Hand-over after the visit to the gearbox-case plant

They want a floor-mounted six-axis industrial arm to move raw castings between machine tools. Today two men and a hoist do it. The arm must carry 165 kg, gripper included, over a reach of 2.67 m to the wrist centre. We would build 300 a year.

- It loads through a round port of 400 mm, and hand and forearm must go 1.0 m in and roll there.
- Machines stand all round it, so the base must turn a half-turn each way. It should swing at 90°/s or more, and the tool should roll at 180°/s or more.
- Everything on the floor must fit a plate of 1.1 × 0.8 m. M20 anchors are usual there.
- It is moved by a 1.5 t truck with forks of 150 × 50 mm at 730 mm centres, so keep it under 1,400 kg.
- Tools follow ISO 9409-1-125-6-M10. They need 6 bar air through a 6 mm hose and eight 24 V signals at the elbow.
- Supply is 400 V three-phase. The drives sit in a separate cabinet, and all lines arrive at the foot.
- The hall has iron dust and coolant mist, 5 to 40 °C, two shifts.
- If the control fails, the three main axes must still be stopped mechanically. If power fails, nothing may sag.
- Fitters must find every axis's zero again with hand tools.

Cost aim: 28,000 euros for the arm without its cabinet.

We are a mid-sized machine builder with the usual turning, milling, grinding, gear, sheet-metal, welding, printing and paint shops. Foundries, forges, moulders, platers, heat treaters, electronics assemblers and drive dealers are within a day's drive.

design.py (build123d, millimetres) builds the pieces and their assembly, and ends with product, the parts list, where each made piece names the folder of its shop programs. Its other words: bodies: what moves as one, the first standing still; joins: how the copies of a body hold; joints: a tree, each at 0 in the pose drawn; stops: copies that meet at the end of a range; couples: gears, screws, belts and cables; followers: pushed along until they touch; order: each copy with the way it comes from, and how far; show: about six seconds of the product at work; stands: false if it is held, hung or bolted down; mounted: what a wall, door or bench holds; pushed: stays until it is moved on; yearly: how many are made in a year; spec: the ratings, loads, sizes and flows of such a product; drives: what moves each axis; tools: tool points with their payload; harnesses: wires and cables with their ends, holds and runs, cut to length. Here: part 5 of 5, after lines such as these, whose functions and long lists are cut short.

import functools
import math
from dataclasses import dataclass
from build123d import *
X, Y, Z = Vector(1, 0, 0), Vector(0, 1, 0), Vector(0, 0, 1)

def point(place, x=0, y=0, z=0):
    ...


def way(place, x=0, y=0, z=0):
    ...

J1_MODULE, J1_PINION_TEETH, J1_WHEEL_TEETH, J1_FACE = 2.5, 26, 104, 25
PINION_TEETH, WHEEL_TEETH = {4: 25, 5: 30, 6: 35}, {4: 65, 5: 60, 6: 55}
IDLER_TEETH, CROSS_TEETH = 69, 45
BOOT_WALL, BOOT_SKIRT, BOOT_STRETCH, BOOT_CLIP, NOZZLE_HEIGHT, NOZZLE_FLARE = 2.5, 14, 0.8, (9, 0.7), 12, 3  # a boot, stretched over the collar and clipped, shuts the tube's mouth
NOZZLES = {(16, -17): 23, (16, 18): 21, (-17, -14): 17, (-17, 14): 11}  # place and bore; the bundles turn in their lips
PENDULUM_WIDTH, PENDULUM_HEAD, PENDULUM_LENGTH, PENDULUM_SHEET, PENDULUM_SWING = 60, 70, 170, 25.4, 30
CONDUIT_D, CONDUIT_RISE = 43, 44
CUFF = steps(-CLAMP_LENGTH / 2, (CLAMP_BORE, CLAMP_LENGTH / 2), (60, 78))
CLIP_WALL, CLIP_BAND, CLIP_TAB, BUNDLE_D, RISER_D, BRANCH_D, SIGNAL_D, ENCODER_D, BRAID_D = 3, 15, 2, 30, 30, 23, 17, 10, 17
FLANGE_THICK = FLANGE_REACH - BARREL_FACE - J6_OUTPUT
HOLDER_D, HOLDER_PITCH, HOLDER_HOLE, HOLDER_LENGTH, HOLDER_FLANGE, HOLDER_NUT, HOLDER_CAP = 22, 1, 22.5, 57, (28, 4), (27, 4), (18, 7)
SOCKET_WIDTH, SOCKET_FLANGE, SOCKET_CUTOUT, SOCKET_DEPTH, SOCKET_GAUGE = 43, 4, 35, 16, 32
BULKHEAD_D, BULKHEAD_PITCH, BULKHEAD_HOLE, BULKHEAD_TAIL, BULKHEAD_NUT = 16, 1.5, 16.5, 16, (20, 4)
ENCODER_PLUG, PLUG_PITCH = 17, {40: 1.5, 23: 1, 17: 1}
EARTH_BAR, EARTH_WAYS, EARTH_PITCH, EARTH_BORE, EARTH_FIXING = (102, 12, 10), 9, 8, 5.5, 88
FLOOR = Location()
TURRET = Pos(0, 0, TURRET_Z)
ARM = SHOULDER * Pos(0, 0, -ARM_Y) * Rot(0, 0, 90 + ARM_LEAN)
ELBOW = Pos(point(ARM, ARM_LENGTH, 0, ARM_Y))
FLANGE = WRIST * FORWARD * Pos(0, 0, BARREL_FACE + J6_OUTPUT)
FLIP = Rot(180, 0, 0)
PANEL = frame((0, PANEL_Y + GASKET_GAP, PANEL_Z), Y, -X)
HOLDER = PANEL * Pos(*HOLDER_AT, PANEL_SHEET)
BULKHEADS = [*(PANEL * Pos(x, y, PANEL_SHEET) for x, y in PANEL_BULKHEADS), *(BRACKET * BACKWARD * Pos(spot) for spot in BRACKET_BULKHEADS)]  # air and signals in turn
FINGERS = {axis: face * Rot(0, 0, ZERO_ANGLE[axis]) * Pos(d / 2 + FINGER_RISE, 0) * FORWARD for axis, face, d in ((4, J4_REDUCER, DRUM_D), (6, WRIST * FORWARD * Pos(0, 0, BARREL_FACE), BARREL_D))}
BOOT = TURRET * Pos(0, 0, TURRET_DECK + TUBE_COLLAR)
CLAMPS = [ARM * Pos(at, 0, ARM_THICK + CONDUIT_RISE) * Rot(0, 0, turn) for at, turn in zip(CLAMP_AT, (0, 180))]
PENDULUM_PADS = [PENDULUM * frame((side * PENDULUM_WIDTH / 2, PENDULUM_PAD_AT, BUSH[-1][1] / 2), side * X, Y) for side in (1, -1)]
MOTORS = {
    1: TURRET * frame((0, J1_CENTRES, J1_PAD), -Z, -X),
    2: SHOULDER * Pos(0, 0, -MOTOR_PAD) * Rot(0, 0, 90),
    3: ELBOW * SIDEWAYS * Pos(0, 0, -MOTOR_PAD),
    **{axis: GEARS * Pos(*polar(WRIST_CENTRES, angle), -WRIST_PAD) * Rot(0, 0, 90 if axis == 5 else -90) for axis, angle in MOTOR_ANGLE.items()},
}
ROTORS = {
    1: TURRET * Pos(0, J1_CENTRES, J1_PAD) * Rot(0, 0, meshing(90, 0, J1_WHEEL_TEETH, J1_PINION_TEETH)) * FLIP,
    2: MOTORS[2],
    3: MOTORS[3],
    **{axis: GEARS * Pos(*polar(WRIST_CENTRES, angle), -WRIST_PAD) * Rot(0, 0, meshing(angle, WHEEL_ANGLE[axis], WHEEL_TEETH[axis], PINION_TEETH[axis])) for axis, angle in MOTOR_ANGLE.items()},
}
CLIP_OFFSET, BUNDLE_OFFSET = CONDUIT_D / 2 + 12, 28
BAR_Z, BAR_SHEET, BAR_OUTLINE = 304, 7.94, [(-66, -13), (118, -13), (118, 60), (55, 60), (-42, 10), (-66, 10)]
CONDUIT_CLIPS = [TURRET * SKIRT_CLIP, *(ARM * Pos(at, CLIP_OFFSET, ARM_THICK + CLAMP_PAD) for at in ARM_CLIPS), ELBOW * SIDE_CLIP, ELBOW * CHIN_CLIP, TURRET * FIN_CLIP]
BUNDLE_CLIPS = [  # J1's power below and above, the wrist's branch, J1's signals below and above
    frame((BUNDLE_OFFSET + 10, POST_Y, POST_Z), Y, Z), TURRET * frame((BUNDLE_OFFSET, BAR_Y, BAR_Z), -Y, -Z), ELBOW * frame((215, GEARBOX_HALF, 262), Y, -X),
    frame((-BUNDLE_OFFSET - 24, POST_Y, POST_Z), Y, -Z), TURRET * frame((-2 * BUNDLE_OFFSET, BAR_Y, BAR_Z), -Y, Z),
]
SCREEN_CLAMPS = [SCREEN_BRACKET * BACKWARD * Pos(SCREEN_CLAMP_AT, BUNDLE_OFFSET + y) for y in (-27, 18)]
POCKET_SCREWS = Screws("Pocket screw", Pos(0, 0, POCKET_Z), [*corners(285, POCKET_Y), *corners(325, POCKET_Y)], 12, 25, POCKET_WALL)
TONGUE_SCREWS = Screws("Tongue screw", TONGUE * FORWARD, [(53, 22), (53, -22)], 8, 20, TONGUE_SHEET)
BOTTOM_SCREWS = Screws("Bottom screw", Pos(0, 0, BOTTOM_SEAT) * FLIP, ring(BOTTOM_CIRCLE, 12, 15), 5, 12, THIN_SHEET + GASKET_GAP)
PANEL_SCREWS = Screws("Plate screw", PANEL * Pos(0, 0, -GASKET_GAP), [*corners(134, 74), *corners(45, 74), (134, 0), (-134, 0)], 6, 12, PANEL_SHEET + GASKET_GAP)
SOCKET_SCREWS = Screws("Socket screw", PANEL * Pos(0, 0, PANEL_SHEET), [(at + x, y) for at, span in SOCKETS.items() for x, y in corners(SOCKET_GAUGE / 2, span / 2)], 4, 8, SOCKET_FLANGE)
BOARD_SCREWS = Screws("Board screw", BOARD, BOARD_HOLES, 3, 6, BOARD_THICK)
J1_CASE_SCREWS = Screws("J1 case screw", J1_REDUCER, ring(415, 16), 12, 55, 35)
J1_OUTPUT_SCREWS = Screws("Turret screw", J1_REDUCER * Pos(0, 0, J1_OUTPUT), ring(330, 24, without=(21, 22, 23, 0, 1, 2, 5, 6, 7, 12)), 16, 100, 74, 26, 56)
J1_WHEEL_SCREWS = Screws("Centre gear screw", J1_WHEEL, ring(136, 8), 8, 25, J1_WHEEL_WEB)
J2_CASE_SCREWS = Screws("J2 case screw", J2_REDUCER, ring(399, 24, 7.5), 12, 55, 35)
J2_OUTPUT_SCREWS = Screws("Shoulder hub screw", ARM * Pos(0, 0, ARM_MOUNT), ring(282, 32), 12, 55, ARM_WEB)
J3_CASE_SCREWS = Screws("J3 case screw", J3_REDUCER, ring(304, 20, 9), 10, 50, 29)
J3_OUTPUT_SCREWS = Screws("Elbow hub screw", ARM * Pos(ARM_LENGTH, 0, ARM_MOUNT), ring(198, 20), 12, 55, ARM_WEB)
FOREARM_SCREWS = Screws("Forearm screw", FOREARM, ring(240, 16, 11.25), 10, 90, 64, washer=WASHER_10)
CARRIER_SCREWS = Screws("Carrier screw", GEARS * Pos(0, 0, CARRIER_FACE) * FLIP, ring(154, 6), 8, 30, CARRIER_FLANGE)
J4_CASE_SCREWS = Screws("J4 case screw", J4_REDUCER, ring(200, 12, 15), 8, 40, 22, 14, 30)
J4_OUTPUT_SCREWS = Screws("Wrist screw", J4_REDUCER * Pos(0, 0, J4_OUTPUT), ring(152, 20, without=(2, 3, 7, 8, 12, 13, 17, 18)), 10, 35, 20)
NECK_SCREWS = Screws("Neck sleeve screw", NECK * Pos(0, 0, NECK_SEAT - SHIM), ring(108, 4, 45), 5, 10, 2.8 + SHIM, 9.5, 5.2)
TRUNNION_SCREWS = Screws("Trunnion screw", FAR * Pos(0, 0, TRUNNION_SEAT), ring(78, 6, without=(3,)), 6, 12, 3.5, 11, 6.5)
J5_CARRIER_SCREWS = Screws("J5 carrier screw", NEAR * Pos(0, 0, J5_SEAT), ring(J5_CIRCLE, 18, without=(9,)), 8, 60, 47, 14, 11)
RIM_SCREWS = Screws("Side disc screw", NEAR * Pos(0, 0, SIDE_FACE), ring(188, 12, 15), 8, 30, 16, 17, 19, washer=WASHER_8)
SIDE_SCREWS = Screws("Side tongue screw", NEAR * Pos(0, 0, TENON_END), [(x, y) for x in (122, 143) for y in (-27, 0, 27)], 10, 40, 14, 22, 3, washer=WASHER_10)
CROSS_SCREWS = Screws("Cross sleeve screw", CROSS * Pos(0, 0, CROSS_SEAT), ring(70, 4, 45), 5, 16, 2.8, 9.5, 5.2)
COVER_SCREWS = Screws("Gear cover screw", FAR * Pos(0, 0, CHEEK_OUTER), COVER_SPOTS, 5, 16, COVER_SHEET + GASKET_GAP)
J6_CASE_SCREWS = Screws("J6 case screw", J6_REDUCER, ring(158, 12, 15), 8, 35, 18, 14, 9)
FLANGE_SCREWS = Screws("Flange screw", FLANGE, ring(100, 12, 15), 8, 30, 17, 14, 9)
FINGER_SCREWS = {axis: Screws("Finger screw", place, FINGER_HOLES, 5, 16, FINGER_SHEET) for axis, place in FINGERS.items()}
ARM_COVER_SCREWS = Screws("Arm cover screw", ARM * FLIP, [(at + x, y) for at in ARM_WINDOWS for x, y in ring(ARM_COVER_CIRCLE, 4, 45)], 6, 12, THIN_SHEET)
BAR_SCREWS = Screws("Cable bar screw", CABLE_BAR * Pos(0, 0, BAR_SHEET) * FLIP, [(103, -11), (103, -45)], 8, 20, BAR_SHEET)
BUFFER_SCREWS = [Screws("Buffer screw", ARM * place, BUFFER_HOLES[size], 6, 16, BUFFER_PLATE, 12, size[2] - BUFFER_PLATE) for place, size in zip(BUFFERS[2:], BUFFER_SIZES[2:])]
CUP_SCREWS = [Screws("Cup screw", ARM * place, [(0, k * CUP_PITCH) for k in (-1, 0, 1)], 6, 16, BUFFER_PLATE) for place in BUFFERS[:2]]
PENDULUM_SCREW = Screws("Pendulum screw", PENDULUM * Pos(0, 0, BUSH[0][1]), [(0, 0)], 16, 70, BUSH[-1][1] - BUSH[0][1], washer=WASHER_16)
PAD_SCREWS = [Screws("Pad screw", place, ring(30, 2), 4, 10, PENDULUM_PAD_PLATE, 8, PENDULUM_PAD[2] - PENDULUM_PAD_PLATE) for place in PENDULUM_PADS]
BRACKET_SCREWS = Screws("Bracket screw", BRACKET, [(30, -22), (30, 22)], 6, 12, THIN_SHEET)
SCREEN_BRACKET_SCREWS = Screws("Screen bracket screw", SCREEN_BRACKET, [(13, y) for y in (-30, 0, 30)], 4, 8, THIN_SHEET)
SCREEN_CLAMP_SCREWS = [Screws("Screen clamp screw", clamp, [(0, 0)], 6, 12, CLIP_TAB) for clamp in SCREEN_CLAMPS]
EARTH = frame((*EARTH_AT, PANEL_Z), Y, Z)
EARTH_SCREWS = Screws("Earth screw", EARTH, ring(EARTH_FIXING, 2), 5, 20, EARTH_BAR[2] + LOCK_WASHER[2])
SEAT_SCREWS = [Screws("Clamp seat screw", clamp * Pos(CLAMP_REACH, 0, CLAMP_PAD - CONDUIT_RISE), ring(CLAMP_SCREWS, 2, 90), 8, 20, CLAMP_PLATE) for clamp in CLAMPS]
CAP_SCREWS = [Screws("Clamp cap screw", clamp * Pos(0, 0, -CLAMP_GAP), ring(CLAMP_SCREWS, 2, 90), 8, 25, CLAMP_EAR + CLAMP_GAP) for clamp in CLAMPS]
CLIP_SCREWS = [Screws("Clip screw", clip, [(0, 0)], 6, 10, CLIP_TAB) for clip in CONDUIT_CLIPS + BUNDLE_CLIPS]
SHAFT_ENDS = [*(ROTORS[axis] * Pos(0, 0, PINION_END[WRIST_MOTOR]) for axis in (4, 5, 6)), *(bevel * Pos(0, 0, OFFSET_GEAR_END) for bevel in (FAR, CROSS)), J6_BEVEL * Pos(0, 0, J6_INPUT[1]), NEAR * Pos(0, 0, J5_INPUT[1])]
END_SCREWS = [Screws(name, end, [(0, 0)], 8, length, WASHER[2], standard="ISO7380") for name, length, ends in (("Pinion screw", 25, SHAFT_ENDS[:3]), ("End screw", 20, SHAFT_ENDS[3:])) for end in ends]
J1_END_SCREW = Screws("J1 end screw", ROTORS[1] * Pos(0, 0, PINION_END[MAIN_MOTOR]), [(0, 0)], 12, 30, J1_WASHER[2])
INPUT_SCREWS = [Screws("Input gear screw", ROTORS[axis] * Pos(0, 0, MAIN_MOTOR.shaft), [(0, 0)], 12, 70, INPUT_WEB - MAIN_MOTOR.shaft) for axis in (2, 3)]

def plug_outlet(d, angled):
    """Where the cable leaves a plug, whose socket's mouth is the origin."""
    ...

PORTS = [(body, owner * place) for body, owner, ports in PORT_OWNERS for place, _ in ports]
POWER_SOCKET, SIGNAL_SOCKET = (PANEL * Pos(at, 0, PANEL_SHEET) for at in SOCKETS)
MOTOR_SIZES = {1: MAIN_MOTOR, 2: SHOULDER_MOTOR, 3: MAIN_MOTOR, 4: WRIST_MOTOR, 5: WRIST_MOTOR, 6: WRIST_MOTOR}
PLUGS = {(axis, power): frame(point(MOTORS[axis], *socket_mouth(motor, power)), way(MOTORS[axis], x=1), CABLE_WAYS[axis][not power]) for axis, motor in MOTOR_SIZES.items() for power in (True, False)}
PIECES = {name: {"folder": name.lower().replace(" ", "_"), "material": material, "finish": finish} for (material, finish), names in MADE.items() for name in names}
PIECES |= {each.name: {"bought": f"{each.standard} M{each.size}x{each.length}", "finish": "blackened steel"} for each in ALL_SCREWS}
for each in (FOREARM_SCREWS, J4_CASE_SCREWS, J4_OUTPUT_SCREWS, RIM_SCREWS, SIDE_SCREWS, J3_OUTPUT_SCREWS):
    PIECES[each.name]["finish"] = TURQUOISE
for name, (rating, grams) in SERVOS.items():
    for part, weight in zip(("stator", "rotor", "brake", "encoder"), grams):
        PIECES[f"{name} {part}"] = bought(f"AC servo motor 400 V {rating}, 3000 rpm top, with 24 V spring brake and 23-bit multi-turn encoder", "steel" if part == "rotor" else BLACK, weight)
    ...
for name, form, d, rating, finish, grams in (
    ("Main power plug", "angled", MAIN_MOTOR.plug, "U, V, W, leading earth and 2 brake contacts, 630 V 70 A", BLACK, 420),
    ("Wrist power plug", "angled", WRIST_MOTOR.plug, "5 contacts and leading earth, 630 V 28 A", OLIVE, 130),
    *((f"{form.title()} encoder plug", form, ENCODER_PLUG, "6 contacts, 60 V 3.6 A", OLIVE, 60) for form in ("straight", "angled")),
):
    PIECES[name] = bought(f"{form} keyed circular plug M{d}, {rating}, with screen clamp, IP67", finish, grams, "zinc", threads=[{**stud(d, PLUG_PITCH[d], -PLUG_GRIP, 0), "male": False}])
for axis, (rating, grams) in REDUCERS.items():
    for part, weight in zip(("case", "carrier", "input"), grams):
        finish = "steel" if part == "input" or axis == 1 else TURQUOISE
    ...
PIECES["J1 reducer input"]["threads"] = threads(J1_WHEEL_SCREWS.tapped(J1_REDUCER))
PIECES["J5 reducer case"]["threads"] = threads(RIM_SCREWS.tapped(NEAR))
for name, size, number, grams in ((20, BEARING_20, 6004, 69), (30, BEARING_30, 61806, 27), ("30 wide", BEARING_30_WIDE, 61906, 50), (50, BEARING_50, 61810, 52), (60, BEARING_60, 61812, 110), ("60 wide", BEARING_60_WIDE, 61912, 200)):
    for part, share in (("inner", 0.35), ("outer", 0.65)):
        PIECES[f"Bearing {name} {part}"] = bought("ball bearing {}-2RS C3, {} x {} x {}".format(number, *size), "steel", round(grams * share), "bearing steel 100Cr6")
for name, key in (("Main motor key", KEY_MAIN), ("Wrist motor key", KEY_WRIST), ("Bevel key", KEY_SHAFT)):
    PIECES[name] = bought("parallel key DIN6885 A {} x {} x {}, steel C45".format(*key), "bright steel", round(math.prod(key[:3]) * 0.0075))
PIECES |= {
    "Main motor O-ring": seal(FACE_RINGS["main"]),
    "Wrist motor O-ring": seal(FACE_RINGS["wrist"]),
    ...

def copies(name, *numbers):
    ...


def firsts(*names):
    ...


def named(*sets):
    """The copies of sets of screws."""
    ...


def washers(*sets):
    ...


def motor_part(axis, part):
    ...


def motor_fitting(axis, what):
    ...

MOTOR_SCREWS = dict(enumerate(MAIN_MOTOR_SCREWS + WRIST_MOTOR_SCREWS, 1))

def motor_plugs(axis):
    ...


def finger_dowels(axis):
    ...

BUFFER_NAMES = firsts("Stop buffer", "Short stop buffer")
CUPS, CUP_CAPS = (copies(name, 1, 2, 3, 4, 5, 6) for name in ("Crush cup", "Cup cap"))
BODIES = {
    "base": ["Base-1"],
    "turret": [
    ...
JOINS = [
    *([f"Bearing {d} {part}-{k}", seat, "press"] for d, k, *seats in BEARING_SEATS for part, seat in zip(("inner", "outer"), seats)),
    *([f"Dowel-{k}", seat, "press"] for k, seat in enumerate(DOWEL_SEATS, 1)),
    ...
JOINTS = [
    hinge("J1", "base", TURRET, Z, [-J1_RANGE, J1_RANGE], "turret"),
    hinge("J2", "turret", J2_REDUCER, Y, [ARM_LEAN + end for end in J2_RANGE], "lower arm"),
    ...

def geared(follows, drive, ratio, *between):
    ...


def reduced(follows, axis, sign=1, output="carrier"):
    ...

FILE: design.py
COUPLES = [
    reduced("centre gear", 1),
    geared("J1 rotor", "centre gear", -J1_WHEEL_TEETH / J1_PINION_TEETH, "J1 pinion-1", "Centre gear-1"),
    reduced("J2 rotor", 2),
    reduced("J3 rotor", 3),
    reduced("outer shaft", 4, -1),
    reduced("J5 input", 5, output="case"),
    geared("middle shaft", "J5 input", -1, "Middle bevel-1", "J5 bevel-1"),
    reduced("J6 input", 6, -1),
    geared("cross shaft", "J6 input", -1, "Bevel shaft-2", "J6 bevel-1"),
    geared("idler", "cross shaft", -CROSS_TEETH / IDLER_TEETH, "Idler gear-1", "Cross gear-1"),
    geared("inner shaft", "idler", 1, "Inner bevel-1", "Bevel shaft-1"),
    *(geared(f"J{axis} rotor", f"{name} shaft", -WHEEL_TEETH[axis] / PINION_TEETH[axis], f"J{axis} pinion-1", f"J{axis} wheel-1") for name, axis in (("outer", 4), ("middle", 5), ("inner", 6))),
]

# Rated and peak N m (the least of the reducer's rating, motor x ratio x 0.8, and what the plugs' current gives), degrees a second
# Weight and payload put 8,900 N m on J2 at full stretch. Rated torque holds to two thirds of top speed; top speed is for the second that a swing lasts, in the motors' intermittent range.
RATINGS = {1: (3136, 7840, 105), 2: (9000, 22000, 90), 3: (4900, 12250, 100), 4: (1100, 2700, 150), 5: (1100, 2700, 150), 6: (600, 1500, 220)}
DRIVES = [
    {"joint": f"J{axis}", "by": [motor_part(axis, "stator"), motor_part(axis, "rotor")], "rated": rated, "peak": peak, "speed": speed, "brake": True, **({"with": f"J{axis - 1}"} if axis > 4 else {})}
    for axis, (rated, peak, speed) in RATINGS.items()
]

# Order of assembly

def put(names, side=None, travel=60):
    return {"put": [names] if isinstance(names, str) else names, **({"from": list(side), "travel": travel} if side is not None else {})}


def screwed(*sets):
    return [put(names(each), way(each.face, z=1), each.length + each.rise + 2) for each in sets for names in ([washers, named] if each.washer[2] else [named])]


def group(name, *moves):
    return {"group": name, "steps": list(moves)}


def bearing(d, k, side, travel=120):
    return put([f"Bearing {d} inner-{k}", f"Bearing {d} outer-{k}"], side, travel)


def reducer_group(axis, side, *more, parts=("case", "carrier", "input")):
    """A reducer as delivered, with its two O-rings; side is where its carrier's face looks."""
    return group(f"J{axis} reducer", put([f"J{axis} reducer {part}-1" for part in parts]), put(f"J{axis} case O-ring-1", -side, 100), put(f"J{axis} carrier O-ring-1", side), *more)


def end_fixing(k):
    return [put(f"End washer-{k}", way(SHAFT_ENDS[k - 1], z=1), 20), *screwed(END_SCREWS[k - 1])]


def motor_steps(axis, gear, fixing):
    ahead = way(MOTORS[axis], z=1)
    unit = put([motor_part(axis, part) for part in ("stator", "rotor", "brake", "encoder")])
    dressed = group(f"J{axis} motor", unit, put(motor_fitting(axis, "O-ring"), ahead, 90), put(motor_fitting(axis, "key"), way(ROTORS[axis], x=1), 20), put(gear, ahead, 90), *fixing)
    return [dressed, put(f"@J{axis} motor", -ahead, 180), *screwed(MOTOR_SCREWS[axis])]


def shaft_group(axis, name):
    return group(name, put(f"{name}-1"), put(f"J{axis} wheel-1", -X, 80), *([bearing(50, 1, X, 900)] if axis == 5 else [bearing(30, 1, -X), bearing(30, 2, X, 1020)] if axis == 6 else []))


def cartridge(name, holder, k, *seals):
    shaft = group(f"{name} bevel", put(f"Bevel shaft-{k}"), put(f"Stem shim-{k}", Y, 90))
    return group(name, put(holder), *seals, bearing(20, 2 * k - 1, -Y), put(f"Stem spacer-{k}", Y), bearing(20, 2 * k, Y), shaft, put(f"@{name} bevel", -Y, 100), put(f"Bevel key-{k}", X, 12))


def cup_steps(screws, cups, caps):
    side = way(screws.face, z=1)
    return [put(cups, side, 14), put(named(screws), side, 75), put(caps, side, 14)]


def bulkhead_steps(k, side):
    return [put([f"Air union-{k}", f"User socket-{k}"], side, 20), put(copies("Lock nut", 2 * k - 1, 2 * k), -side, 16)]


CLIPS = [*copies("Conduit clip", 1, 2, 3, 4, 5, 6), *firsts("Bundle clip", "Riser clip", "Branch clip", "Signal clip", "Encoder clip")]
ORDER = [
    group("base", put("Base-1"), put("Bottom gasket-1", -Z, 20), put("Bottom cover-1", -Z, 20), *screwed(BOTTOM_SCREWS)), put("@base"),
    put("Earth bar-1", Y, 20), put(copies("Earth lock washer", 1, 2), Y, 10), *screwed(EARTH_SCREWS),
    reducer_group(1, Z, put("J1 case O-ring-2", -Z), put("Dowel-1", Z), put("Centre gear-1", Z), *screwed(J1_WHEEL_SCREWS)),
    put("@J1 reducer", Z, 130), *screwed(J1_CASE_SCREWS),
    put("Turret-1", Z, 100), *screwed(J1_OUTPUT_SCREWS),
    group("guard", put("Guard tube-1"), put("Tube O-ring-1", -Z, 20)), put("@guard", Z, 260), put("Cable boot-1", Z, 20), put("Boot clip-1", Z, 30),
    put("Cable bar-1", Y, 20), *screwed(BAR_SCREWS),
    group("pendulum", put("Stop pendulum-1"), *(put(f"Pendulum pad-{k}", way(place, z=1), 10) for k, place in enumerate(PENDULUM_PADS, 1)), *screwed(*PAD_SCREWS)),
    put("Pendulum bush-1", Y, 20), put("@pendulum", Y, 40), *screwed(PENDULUM_SCREW),
    *motor_steps(1, "J1 pinion-1", [put("J1 end washer-1", -Z, 20), *screwed(J1_END_SCREW)]),
    reducer_group(2, -Y, put("Dowel-2", -Y), parts=("case", "carrier")),
    put("@J2 reducer", -Y, 90), *screwed(J2_CASE_SCREWS),
    *motor_steps(2, "J2 reducer input-1", screwed(INPUT_SCREWS[0])),
    group("lower arm", put("Lower arm-1"), put(copies("Arm cover", 1, 2), Y, 20), *screwed(ARM_COVER_SCREWS),
          *cup_steps(CUP_SCREWS[0], CUPS[:3], CUP_CAPS[:3]), *cup_steps(CUP_SCREWS[1], CUPS[3:], CUP_CAPS[3:]),
          *(step for name, screws in zip(BUFFER_NAMES, BUFFER_SCREWS) for step in (put(name, way(screws.face, z=1), 14), *screwed(screws)))),
    put("@lower arm", -Y, 100), *screwed(J2_OUTPUT_SCREWS),
    reducer_group(3, -Y, put("Dowel-3", -Y), parts=("case", "carrier")),
    group("elbow", put("Elbow housing-1"), put("@J3 reducer", -Y, 90), *screwed(J3_CASE_SCREWS), put("Dowel-4", X)),
    put("@elbow", Y, 100), *screwed(J3_OUTPUT_SCREWS),
    *motor_steps(3, "J3 reducer input-1", screwed(INPUT_SCREWS[1])),
    shaft_group(4, "Outer shaft"), shaft_group(5, "Middle shaft"), shaft_group(6, "Inner shaft"),
    group("shafts", put("Gear carrier-1"), bearing(60, 1, -X), bearing(60, 2, X), put("@Outer shaft", -X, 700), put("Circlip 60-1", X, 640), put("Lip seal-1", X, 640),
          put("@Middle shaft", -X, 900), put("@Inner shaft", -X, 1020)),
    reducer_group(4, X, put("Dowel-5", X)),
    group("forearm", put("Forearm-1"), put("Forearm O-ring-1", -X, 20), put("@shafts", -X, 920), *screwed(CARRIER_SCREWS), put("@J4 reducer", X, 350), *screwed(J4_CASE_SCREWS)),
    put("Wave spring-1", X, 150), put("@forearm", X, 160),
    *({**step, "put": [name]} for step in screwed(FOREARM_SCREWS) for name in step["put"]),  # one by one, from beside the drum
    group("inner bevel", put("Inner bevel-1"), put("Inner shim-1", -X), bearing("30 wide", 1, -X), put("Bearing spacer-1", -X), bearing(30, 3, -X), put("Circlip 30-1", -X, 20)),
    group("neck", put("Neck sleeve-1"), bearing(60, 3, X), bearing(60, 4, -X), put("Middle bevel-1", X, 130), put("Circlip 60-2", -X, 70), put("@inner bevel", X)),
    cartridge("trunnion", "Trunnion-1", 1, put("Trunnion O-ring-1", -Y, 30)),
    group("wrist", put("Wrist body-1"), put("Neck shim-1", -X, 20), put("@neck", -X, 210), *screwed(NECK_SCREWS), put("@trunnion", Y), *screwed(TRUNNION_SCREWS)),
    # The wheels are turned through the open motor bores until the splines have found their ways
    put("@wrist", X, 200), *(put(name, X, 50) for name in named(J4_OUTPUT_SCREWS)),
    *(step for axis in (4, 5, 6) for step in motor_steps(axis, f"J{axis} pinion-1", end_fixing(axis - 3))),
    group("J5 bevel", put("J5 bevel-1"), put("Stem shim-3", -Y, 70), put("Bevel key-3", X, 20)),
    reducer_group(5, Y, put("Dowel-6", Y), put("@J5 bevel", Y, 80), *end_fixing(7)),
    put("@J5 reducer", -Y), *screwed(J5_CARRIER_SCREWS),
    cartridge("cross shaft", "Cross sleeve-1", 2),
    group("J6 bevel", put("J6 bevel-1"), put("Stem shim-4", X, 80), put("Bevel key-4", -Y, 20)),
    reducer_group(6, X, put("Dowel-7", X), put("@J6 bevel", -X, 90), *end_fixing(6)),
    group("hand", put("Tilting housing-1"), put("@cross shaft", Y, 110), *screwed(CROSS_SCREWS), put("@J6 reducer", X), *screwed(J6_CASE_SCREWS)),
    # The side plate's mortise locates the hand; its rim screws are torqued once the support bearing has centred the fork
    put("Side plate-1", -Y, 40), *screwed(RIM_SCREWS), put("@hand", Y, 240), *screwed(SIDE_SCREWS), bearing("60 wide", 1, Y), put("Trunnion seal-1", Y),
    put("Idler gear-1", Y, 40), *end_fixing(4), put("Cross gear-1", Y, 40), *end_fixing(5),
    put("Cover gasket-1", Y, 20), put("Gear cover-1", Y, 20), *screwed(COVER_SCREWS),
    put("Tool flange-1", X, 30), *screwed(FLANGE_SCREWS),
    *(step for axis, place in FINGERS.items() for step in (put(finger_dowels(axis), way(place, z=1), 16), put(f"J{axis} zero finger-1", way(place, z=1), 16), *screwed(FINGER_SCREWS[axis]))),
    *(put(f"Grease plug-{k}", way(place, z=1), 16) for k, (_, place) in enumerate(PORTS, 1)),
    put(copies("Clamp seat", 1, 2), -Y, 20), *screwed(*SEAT_SCREWS),
    put("Service bracket-1", Y, 20), *screwed(BRACKET_SCREWS), *bulkhead_steps(2, X),
    # The harness goes on here. Its cuffs are threaded onto the conduit, and its plugs crimped on, beforehand; they are listed as they reach their places
    put(copies("Conduit cuff", 1, 2), -Y, 40), put(copies("Clamp cap", 1, 2), -Y, 40), *screwed(*CAP_SCREWS),
    *(put(what, way(screws.face, z=1), 320 if name in firsts("Bundle clip", "Signal clip") else 20) for name, screws in zip(CLIPS, CLIP_SCREWS) for what in (name, named(screws))),  # the base's clips through the window
    *(put(motor_plugs(axis), way(MOTORS[axis], x=1), 12) for axis in MOTORS),
    group("connector plate", put("Connector plate-1"), *bulkhead_steps(1, Y), put(firsts("Power socket", "Signal socket"), Y, 30), *screwed(SOCKET_SCREWS), put(copies("Standoff", 1, 2, 3, 4), -Y, 10),
          put("Cell holder-1", Y), put("Holder nut-1", -Y), put("Screen bracket-1", -Y, 20), *screwed(SCREEN_BRACKET_SCREWS),
          put(copies("Screen clamp", 1, 2), X, 20), *screwed(*SCREEN_CLAMP_SCREWS), put(copies("Screen clamp nut", 1, 2), -X, 10), put("Encoder board-1", -Y, 20), *screwed(BOARD_SCREWS)),
    put("Plate gasket-1", Y, 20), put("@connector plate", Y, 110), *screwed(PANEL_SCREWS), put("Backup cell-1", Y), put("Holder cap-1", Y, 10),
    put("Base tongue-1", X, 20), *screwed(TONGUE_SCREWS),
    put(copies("Fork pocket", 1, 2, 3, 4), Z, 20), *screwed(POCKET_SCREWS),
]


# Wiring. The cabinet is left out; all its lines end on the base's connector plate.
#   400 V three-phase from six servo drives, rated and peak: J1 12 and 31 A, J2 29 and 69 A, J3 18 and 44 A, J4 to J6 6.5 and 16 A; power socket to each motor's plug in a screened servo cable
#     Through J1 the jackets are left off, so that the cores can twist; there they lie in two sleeves of copper braid, which are banded over the cables' screens on the turret and clamped all round on the base's post and behind the socket
#     Encoder lines, tool signals and air cross J1 in two bundles of their own, in their own clips
#   Protective earth: from the power socket's leading contact to the earth bar on the base, and from there to the leading contact of each motor's plug
#   24 V from six brake outputs, 1.5 A each at most: power socket to the same plugs; a brake holds when its output is off, and is released from the cabinet
#   5 V, 0.6 A, and six RS-485 pairs from the drives' encoder inputs: signal socket to the encoder board, from there one cable of twisted pairs to each M17 plug; the screens run unbroken from plug to socket, and the board's standoffs earth them
#   3.6 V from the lithium cell in the connector plate, through a resistor and a diode: keeps the turn counts while the cabinet is off
#   Eight 24 V tool signals on contacts 1 to 8, their supply on 9 and 10 and their return on 11 and 12, 0.5 A a core, and 6 bar air: connector plate to the bracket on the elbow
#   The stop buttons on cabinet and pendant open the drives' two contactors and switch off the brake outputs

def encoder_nets(axis):
    """Three twisted pairs and the screen."""
    return ["+5V", "GND", f"SD{axis}_P", f"SD{axis}_N", "VBAT", "GND", "SCREEN"]


ENCODER_PINS = {"J2": [net for axis in (1, 2, 3) for net in encoder_nets(axis)], "J3": [net for axis in (4, 5, 6) for net in encoder_nets(axis)]}
LINK_PINS = ["VIN", "GND", *(net for axis in MOTORS for net in encoder_nets(axis)[2:4]), "SCREEN"]
POWER_WIRES = {1: (4, 12, 11.9), 2: (10, 29, 17.1), 3: (6, 18, 13.9), 4: (1.5, 6.5, 8.4), 5: (1.5, 6.5, 8.4), 6: (1.5, 6.5, 8.4)}  # mm2, amps at the joint's rated torque, diameter of the cable
PLUG_PINS = {40: ["U", "V", "W", "PE", "+", "-"], 23: ["1", "2", "6", "PE", "4", "5"]}  # of the three phases, the earth and the brake, as on Siemens size 1.5 and size 1 plugs
POWER_CONTACTS = {"power70": (7, 70, 27), "power40": (3, 40, -9), "power16": (20, 16, -27), "brakes": (25, 4, -44)}  # modules of the power socket: contacts, amps, place; the frame's earth counts with the first
PHASE_CONTACTS = {1: ("power40", 1), 2: ("power70", 1), 3: ("power70", 4), 4: ("power16", 1), 5: ("power16", 4), 6: ("power16", 7)}
CORE_COLOURS = ["white", "brown", "green", "yellow", "grey", "pink", "blue", "red", "black", "violet", "grey-pink", "red-blue", "white-green", "brown-green"]  # DIN 47100


def end_at(place, on, by, **more):
    return {"on": on, "by": by, "at": list(point(place)), "out": list(way(place, z=1)), **more}


def clip_hold(name, place, d, offset):
    return {"by": name, "at": list(point(place, 0, -offset, d / 2 + CLIP_WALL)), "along": list(way(place, x=1))}


def via(place, *spots):
    return [list(point(place, *spot)) for spot in spots]


def motor_cores(axis):
    """Net, where it starts in the base, size, colour and amps."""
    size, amps, _ = POWER_WIRES[axis]
    module, first = PHASE_CONTACTS[axis]
    phases = [(f"{phase}{axis}", f"{module}.{pin}", size, colour, amps) for pin, (phase, colour) in enumerate(zip("UVW", ("brown", "black", "grey")), first)]
    brake = [(f"BRAKE{axis}", f"brakes.{2 * axis - 1}", 0.5, "red", 1.5), (f"BRAKE{axis}_0V", f"brakes.{2 * axis}", 0.5, "blue", 1.5)]
    return [*phases, (f"PE{axis}", f"earth.{axis}", size, "green-yellow", 0), *brake]


def jacket_end(axis):
    return "bar_strip" if axis < 3 else "fin_strip"


def motor_wires(axis):
    return [[net, start, f"{jacket_end(axis)}.{net}", f"{mm2} mm2 {colour} flex 600 V", amps] for net, start, mm2, colour, amps in motor_cores(axis)[:4]]


def brake_pair(axis):
    """The servo cable's brake pair keeps its own screen where the jacket is left off."""
    cores = [[net, start.split(".")[1], net, colour, amps] for net, start, _, colour, amps in motor_cores(axis)[4:]]
    return {"kind": "2x0.5 screened robot cable", "d": 4.4, "from": "brakes", "to": jacket_end(axis), "cores": [*cores, ["BRAID", str(2 * len(MOTORS) + axis), "BRAID", "bare", 0]]}


def motor_cable(axis):
    size, _, d = POWER_WIRES[axis]
    cores = [[net, net, pin, f"{colour} {mm2} mm2", amps] for (net, _, mm2, colour, amps), pin in zip(motor_cores(axis), PLUG_PINS[MOTOR_SIZES[axis].plug])]
    return {"kind": f"4x{size}+2x0.5 screened robot cable 600 V", "d": d, "from": jacket_end(axis), "to": f"motor{axis}", "cores": [*cores, ["BRAID", "BRAID", "shell", "bare", 0]]}


def signal_cores(nets, first=0, amps=0.1):
    return [[net, str(first + pin), *(("shell", "bare", 0) if net == "SCREEN" else (str(pin), CORE_COLOURS[pin - 1], amps))] for pin, net in enumerate(nets, 1)]


def encoder_cable(axis):
    nets = encoder_nets(axis)
    return {"kind": "3x2x0.14 screened robot cable", "d": 4.5, "from": "board_arm" if axis < 4 else "board_wrist", "to": f"encoder{axis}", "cores": signal_cores(nets, len(nets) * ((axis - 1) % 3))}


def conduit(*stops):
    return {"via": list(stops), "cover": "white conduit 32"}


def through_boot(k):
    return via(BOOT, *((*list(NOZZLES)[k], z) for z in (-40, NOZZLE_HEIGHT)))


def dressed(*stops, cover="braid"):
    return {"via": list(stops), "dressed": True, "cover": cover}


def sleeved(*stops, cover="braid"):
    return {"via": list(stops), "cover": cover}


SOCKET_BACKS = [place * Pos(0, 0, -SOCKET_DEPTH) * FLIP for place in (POWER_SOCKET, SIGNAL_SOCKET)]
BULKHEAD_BACKS = [place * Pos(0, 0, -BULKHEAD_TAIL) * FLIP for place in BULKHEADS]
ENDS = {
    **{name: end_at(SOCKET_BACKS[0] * Pos(0, -y), "Connector plate-1", f"heavy-duty {pins}", drawn="Power socket-1", amps=amps, fitted_in_place=True) for name, (pins, amps, y) in POWER_CONTACTS.items()},
    "earth": {"on": "Earth bar-1", "by": "ferrule", "at": list(point(EARTH, 0, EARTH_BAR[1] / 2, EARTH_BAR[2] / 2)), "out": list(X), "row": list(Z), "pitch": EARTH_PITCH},
    "bar_strip": {"by": "strip", "body": "turret", "at": list(point(TURRET, 0, 0, BAR_Z - 22)), "along": list(Z)},
    "fin_strip": {"by": "strip", "body": "turret", "at": list(point(CONDUIT_CLIPS[5], -22, -CLIP_OFFSET, CONDUIT_D / 2 + CLIP_WALL)), "along": list(way(CONDUIT_CLIPS[5], x=1))},
    "board_arm": {"board": "Encoder board-1", "ref": "J2"},
    "board_wrist": {"board": "Encoder board-1", "ref": "J3"},
}
for k, (where, sheet) in enumerate((("base", "Connector plate-1"), ("elbow", "Service bracket-1"))):
    ENDS[f"air_{where}"] = end_at(BULKHEAD_BACKS[2 * k], f"Air union-{k + 1}", "fitting")
    ENDS[f"user_{where}"] = end_at(BULKHEAD_BACKS[2 * k + 1], sheet, "M12 12", drawn=f"User socket-{k + 1}", fitted_in_place=True)
for (axis, power), place in PLUGS.items():  # six contacts, and the shell for the screen
    d = MOTOR_SIZES[axis].plug if power else ENCODER_PLUG
    ENDS[f"{'motor' if power else 'encoder'}{axis}"] = end_at(place * plug_outlet(d, power or axis > 1), motor_part(axis, "brake" if power else "encoder"), f"M{d} 7",
                                                              drawn=motor_plugs(axis)[not power], fitted_in_place=True, keyed=f"insert turned to coding {axis}")
HOLDS = {
    **{name: clip_hold(clip, place, d, BUNDLE_OFFSET) for name, clip, place, d in zip(("shelf", "bar", "gearbox", "signal_shelf", "signal_bar"), CLIPS[6:], BUNDLE_CLIPS, (BUNDLE_D, RISER_D, BRANCH_D, SIGNAL_D, ENCODER_D))},
    **{f"screen{k}": clip_hold(f"Screen clamp-{k}", place, BRAID_D, BUNDLE_OFFSET) for k, place in enumerate(SCREEN_CLAMPS, 1)},
    **{name: clip_hold(clip, place, CONDUIT_D, CLIP_OFFSET) for name, clip, place in zip(("skirt", "arm1", "arm2", "side", "chin", "fin"), CLIPS, CONDUIT_CLIPS)},
    **{f"cuff{k}": {"by": f"Conduit cuff-{k}", "at": list(point(clamp, (CUFF[0][1] + CUFF[-1][1]) / 2)), "along": list(way(ARM, x=1))} for k, clamp in enumerate(CLAMPS, 1)},
}
RUNS = [
    *({"via": [module, length, clamp], "dressed": True} for module, length, clamp in (("power70", 61, "screen1"), ("power40", 57, "screen2"), ("power16", 57, "screen2"))),
    # Slack behind the connector plate lets it be drawn out, to reach the board
    dressed("screen1", 400, *via(FLOOR, (100, 160, 142), (140, 95, 120), (128, 30, 70), (80, 0, 30), (26, -2, 42)), "shelf", cover="copper braid"),
    dressed("screen2", 350, *via(FLOOR, (100, 160, 100), (128, 105, 88), (112, 45, 52), (72, 16, 32), (24, 4, 46)), "shelf", cover="copper braid"),
    sleeved("brakes", 325, *via(FLOOR, (96, 205, 68), (90, 120, 48), (56, 45, 36), (20, 8, 54)), "shelf"),
    dressed("earth", 288, *via(FLOOR, (-20, 105, 118), (25, 95, 112), (45, 80, 72), (34, 48, 40), (14, 10, 46), (10, 0, 72)), "shelf"),
    *([end, length, *via(FLOOR, (-25, 165, 135), (-25, 115, 75), (-24, 60, 45), (-24, 12, 52)), "signal_shelf"] for end, length in (("board_arm", 365), ("board_wrist", 345))),
    *([end, length, *via(FLOOR, (-36, 175, 70), (-30, 110, 52), (-26, 55, 44), (-24, 10, 54)), "signal_shelf"] for end, length in (("air_base", 320), ("user_base", 325))),
    # Two power and two signal bundles twist side by side in J1, over 600 mm between their clips
    sleeved("shelf", 574, *via(FLOOR, (14, 8, 250)), *through_boot(1), "bar_strip", 22, "bar", cover="copper braid"),
    sleeved("shelf", 622, *via(FLOOR, (14, -10, 250)), *through_boot(0), *via(FLOOR, (-12, -14, 625)), "fin_strip", 22, "fin", cover="copper braid"),
    sleeved("signal_shelf", 622, *via(FLOOR, (-21, -12, 250)), *through_boot(2), *via(FLOOR, (-35, -16, 625)), "fin", cover="grey sleeve"),
    sleeved("signal_shelf", 584, *via(FLOOR, (-22, 2, 250)), *through_boot(3), "signal_bar", cover="grey sleeve"),
    ["bar", 270, *via(FLOOR, (-30, 0, 765), (-110, 25, 765)), "motor1"],
    ["signal_bar", 365, *via(FLOOR, (-60, 10, 755), (-160, 60, 755), (-185, 130, 740)), "encoder1"],
    ["bar", 605, *via(FLOOR, (20, 20, 790), (90, 130, 850), (170, 300, 820)), "motor2"],
    ["signal_bar", 671, *via(FLOOR, (0, 35, 760), (120, 115, 780), (200, 380, 754)), "encoder2"],
    conduit("fin", 490, *via(FLOOR, (-165, -110, 615), (-180, -195, 525), (-145, -260, 440), (-75, -282, 403)), "skirt"),
    conduit("skirt", 806, *via(FLOOR, (166, -305, 382), (271, -335, 386), (340, -344, 423), (376, -344, 488), (372, -344, 575), (340, -344, 660)), "cuff1"),
    conduit("cuff1", 342, "arm1", 96, "arm2", 337, "cuff2"),
    conduit("cuff2", 720, *via(ELBOW, (-50, -344, 50), (-98, -335, 150), (-45, -300, 220), (60, -260, 245)), "side"),
    conduit("side", 335, *via(ELBOW, (300, -205, 185), (335, -130, 115)), "chin"),
    ["chin", 470, *via(ELBOW, (255, 90, 0), (270, 180, 80), (210, 195, 135)), "motor3"],
    ["chin", 470, *via(ELBOW, (250, 95, -10), (195, 220, 80), (125, 244, 85)), "encoder3"],
    sleeved("chin", 440, *via(ELBOW, (268, 70, 15), (285, 150, 90), (295, 165, 195)), "gearbox"),
    ["gearbox", 250, "motor4"],
    ["gearbox", 320, *via(ELBOW, (90, 160, 300), (0, 120, 300)), "encoder4"],
    ["gearbox", 610, *via(ELBOW, (70, 165, 290), (-45, 90, 305), (-45, -90, 305), (-20, -170, 320)), "motor5"],
    ["gearbox", 590, *via(ELBOW, (60, 175, 285), (-60, 100, 305), (-60, -90, 305)), "encoder5"],
    ["gearbox", 190, "motor6"],
    ["gearbox", 265, *via(ELBOW, (90, 165, 205), (10, 163, 190)), "encoder6"],
    ["gearbox", 220, *via(ELBOW, (150, 180, 280)), "air_elbow"],
    ["gearbox", 235, *via(ELBOW, (150, 190, 280)), "user_elbow"],
]
HARNESSES = [
    {
        "name": "Arm", "after": "Lock nut-4", "ends": ENDS, "holds": HOLDS, "runs": RUNS,
        "wires": [
            *(wire for axis in MOTORS for wire in motor_wires(axis)),
            ["PE", "power70.PE", "earth.7", "10 mm2 green-yellow flex 600 V"],
        ],
        "cables": [
            *(cable(axis) for axis in MOTORS for cable in (motor_cable, brake_pair, encoder_cable)),
            {"kind": "12x0.14 screened robot cable", "d": 6, "from": "user_base", "to": "user_elbow", "cores": signal_cores([f"USER{pin}" for pin in range(1, 13)], amps=0.5)},
            {"kind": "PU hose 6x4", "d": 6, "from": "air_base", "to": "air_elbow"},
        ],
    },
    {
        "name": "Signal link", "after": "Encoder board-1",
        "ends": {"signal": end_at(SOCKET_BACKS[1], "Connector plate-1", "heavy-duty 40", drawn="Signal socket-1", amps=10, keyed="coding pins"), "board": {"board": "Encoder board-1", "ref": "J1"}},
        "runs": [["signal", 165, *via(PANEL, (6, 12, -78)), "board"]],
        "cables": [{"kind": "7x2x0.25 screened cable", "d": 7, "from": "board", "to": "signal", "cores": signal_cores(LINK_PINS, amps=0.6)}],
    },
    {
        "name": "Cell lead", "after": "Encoder board-1",
        "ends": {"holder": end_at(HOLDER * Pos(0, 0, -HOLDER_LENGTH) * FLIP, "Cell holder-1", "solder", row=list(X), pitch=8), "board": {"board": "Encoder board-1", "ref": "BT1"}},
        "runs": [{"via": ["holder", 75, "board"], "cover": "twisted"}],
        "wires": [["CELL", "holder.1", "board.1", "AWG24 red", 0.05], ["GND", "holder.2", "board.2", "AWG24 black", 0.05]],
    },
]

PAYLOAD, TOOL_POINT = 165, list(point(FLANGE, z=FLANGE_THICK))
product = {
    "name": "Six-axis industrial arm, 165 kg",
    "yearly": 300,
    "pieces": PIECES,
    "bodies": BODIES,
    "joins": JOINS,
    "joints": JOINTS,
    "couples": COUPLES,
    "followers": [{"joint": "pendulum", "between": ["Stop pendulum-1", "Base-1"], "pushed": True}],
    "stops": [{"joint": "pendulum", "at": side * PENDULUM_SWING, "between": ["Stop pendulum-1", "Turret-1"]} for side in (1, -1)],
    "drives": DRIVES,
    "tools": [{"on": "Tool flange-1", "at": TOOL_POINT, "payload_kg": PAYLOAD}],
    "order": ORDER,
    "harnesses": HARNESSES,
    "show": [
        {"move": {"J1": -50, "J2": 75, "J3": 50, "J5": 65}, "seconds": 1.6},
        {"move": {"J2": 50, "J3": 55, "J5": 95, "J6": 180}, "seconds": 1.2},
        {"move": {"J1": 70, "J2": 65, "J3": 75, "J4": 180, "J5": 45, "J6": -90}, "seconds": 2},
        {"move": {"J1": 0, "J2": 0, "J3": 0, "J4": 0, "J5": 0, "J6": 0}, "seconds": 1.8},
    ],
    "stands": False,
    "mounted": ["Base-1"],
    "spec": {"grams": 1230000, "volts": 400, "mates": [["Tool flange-1", "PCD 125"]], "loads": [{"on": "Tool flange-1", "newtons": round(9.81 * PAYLOAD), "way": list(-Z), "at": TOOL_POINT}]},
}
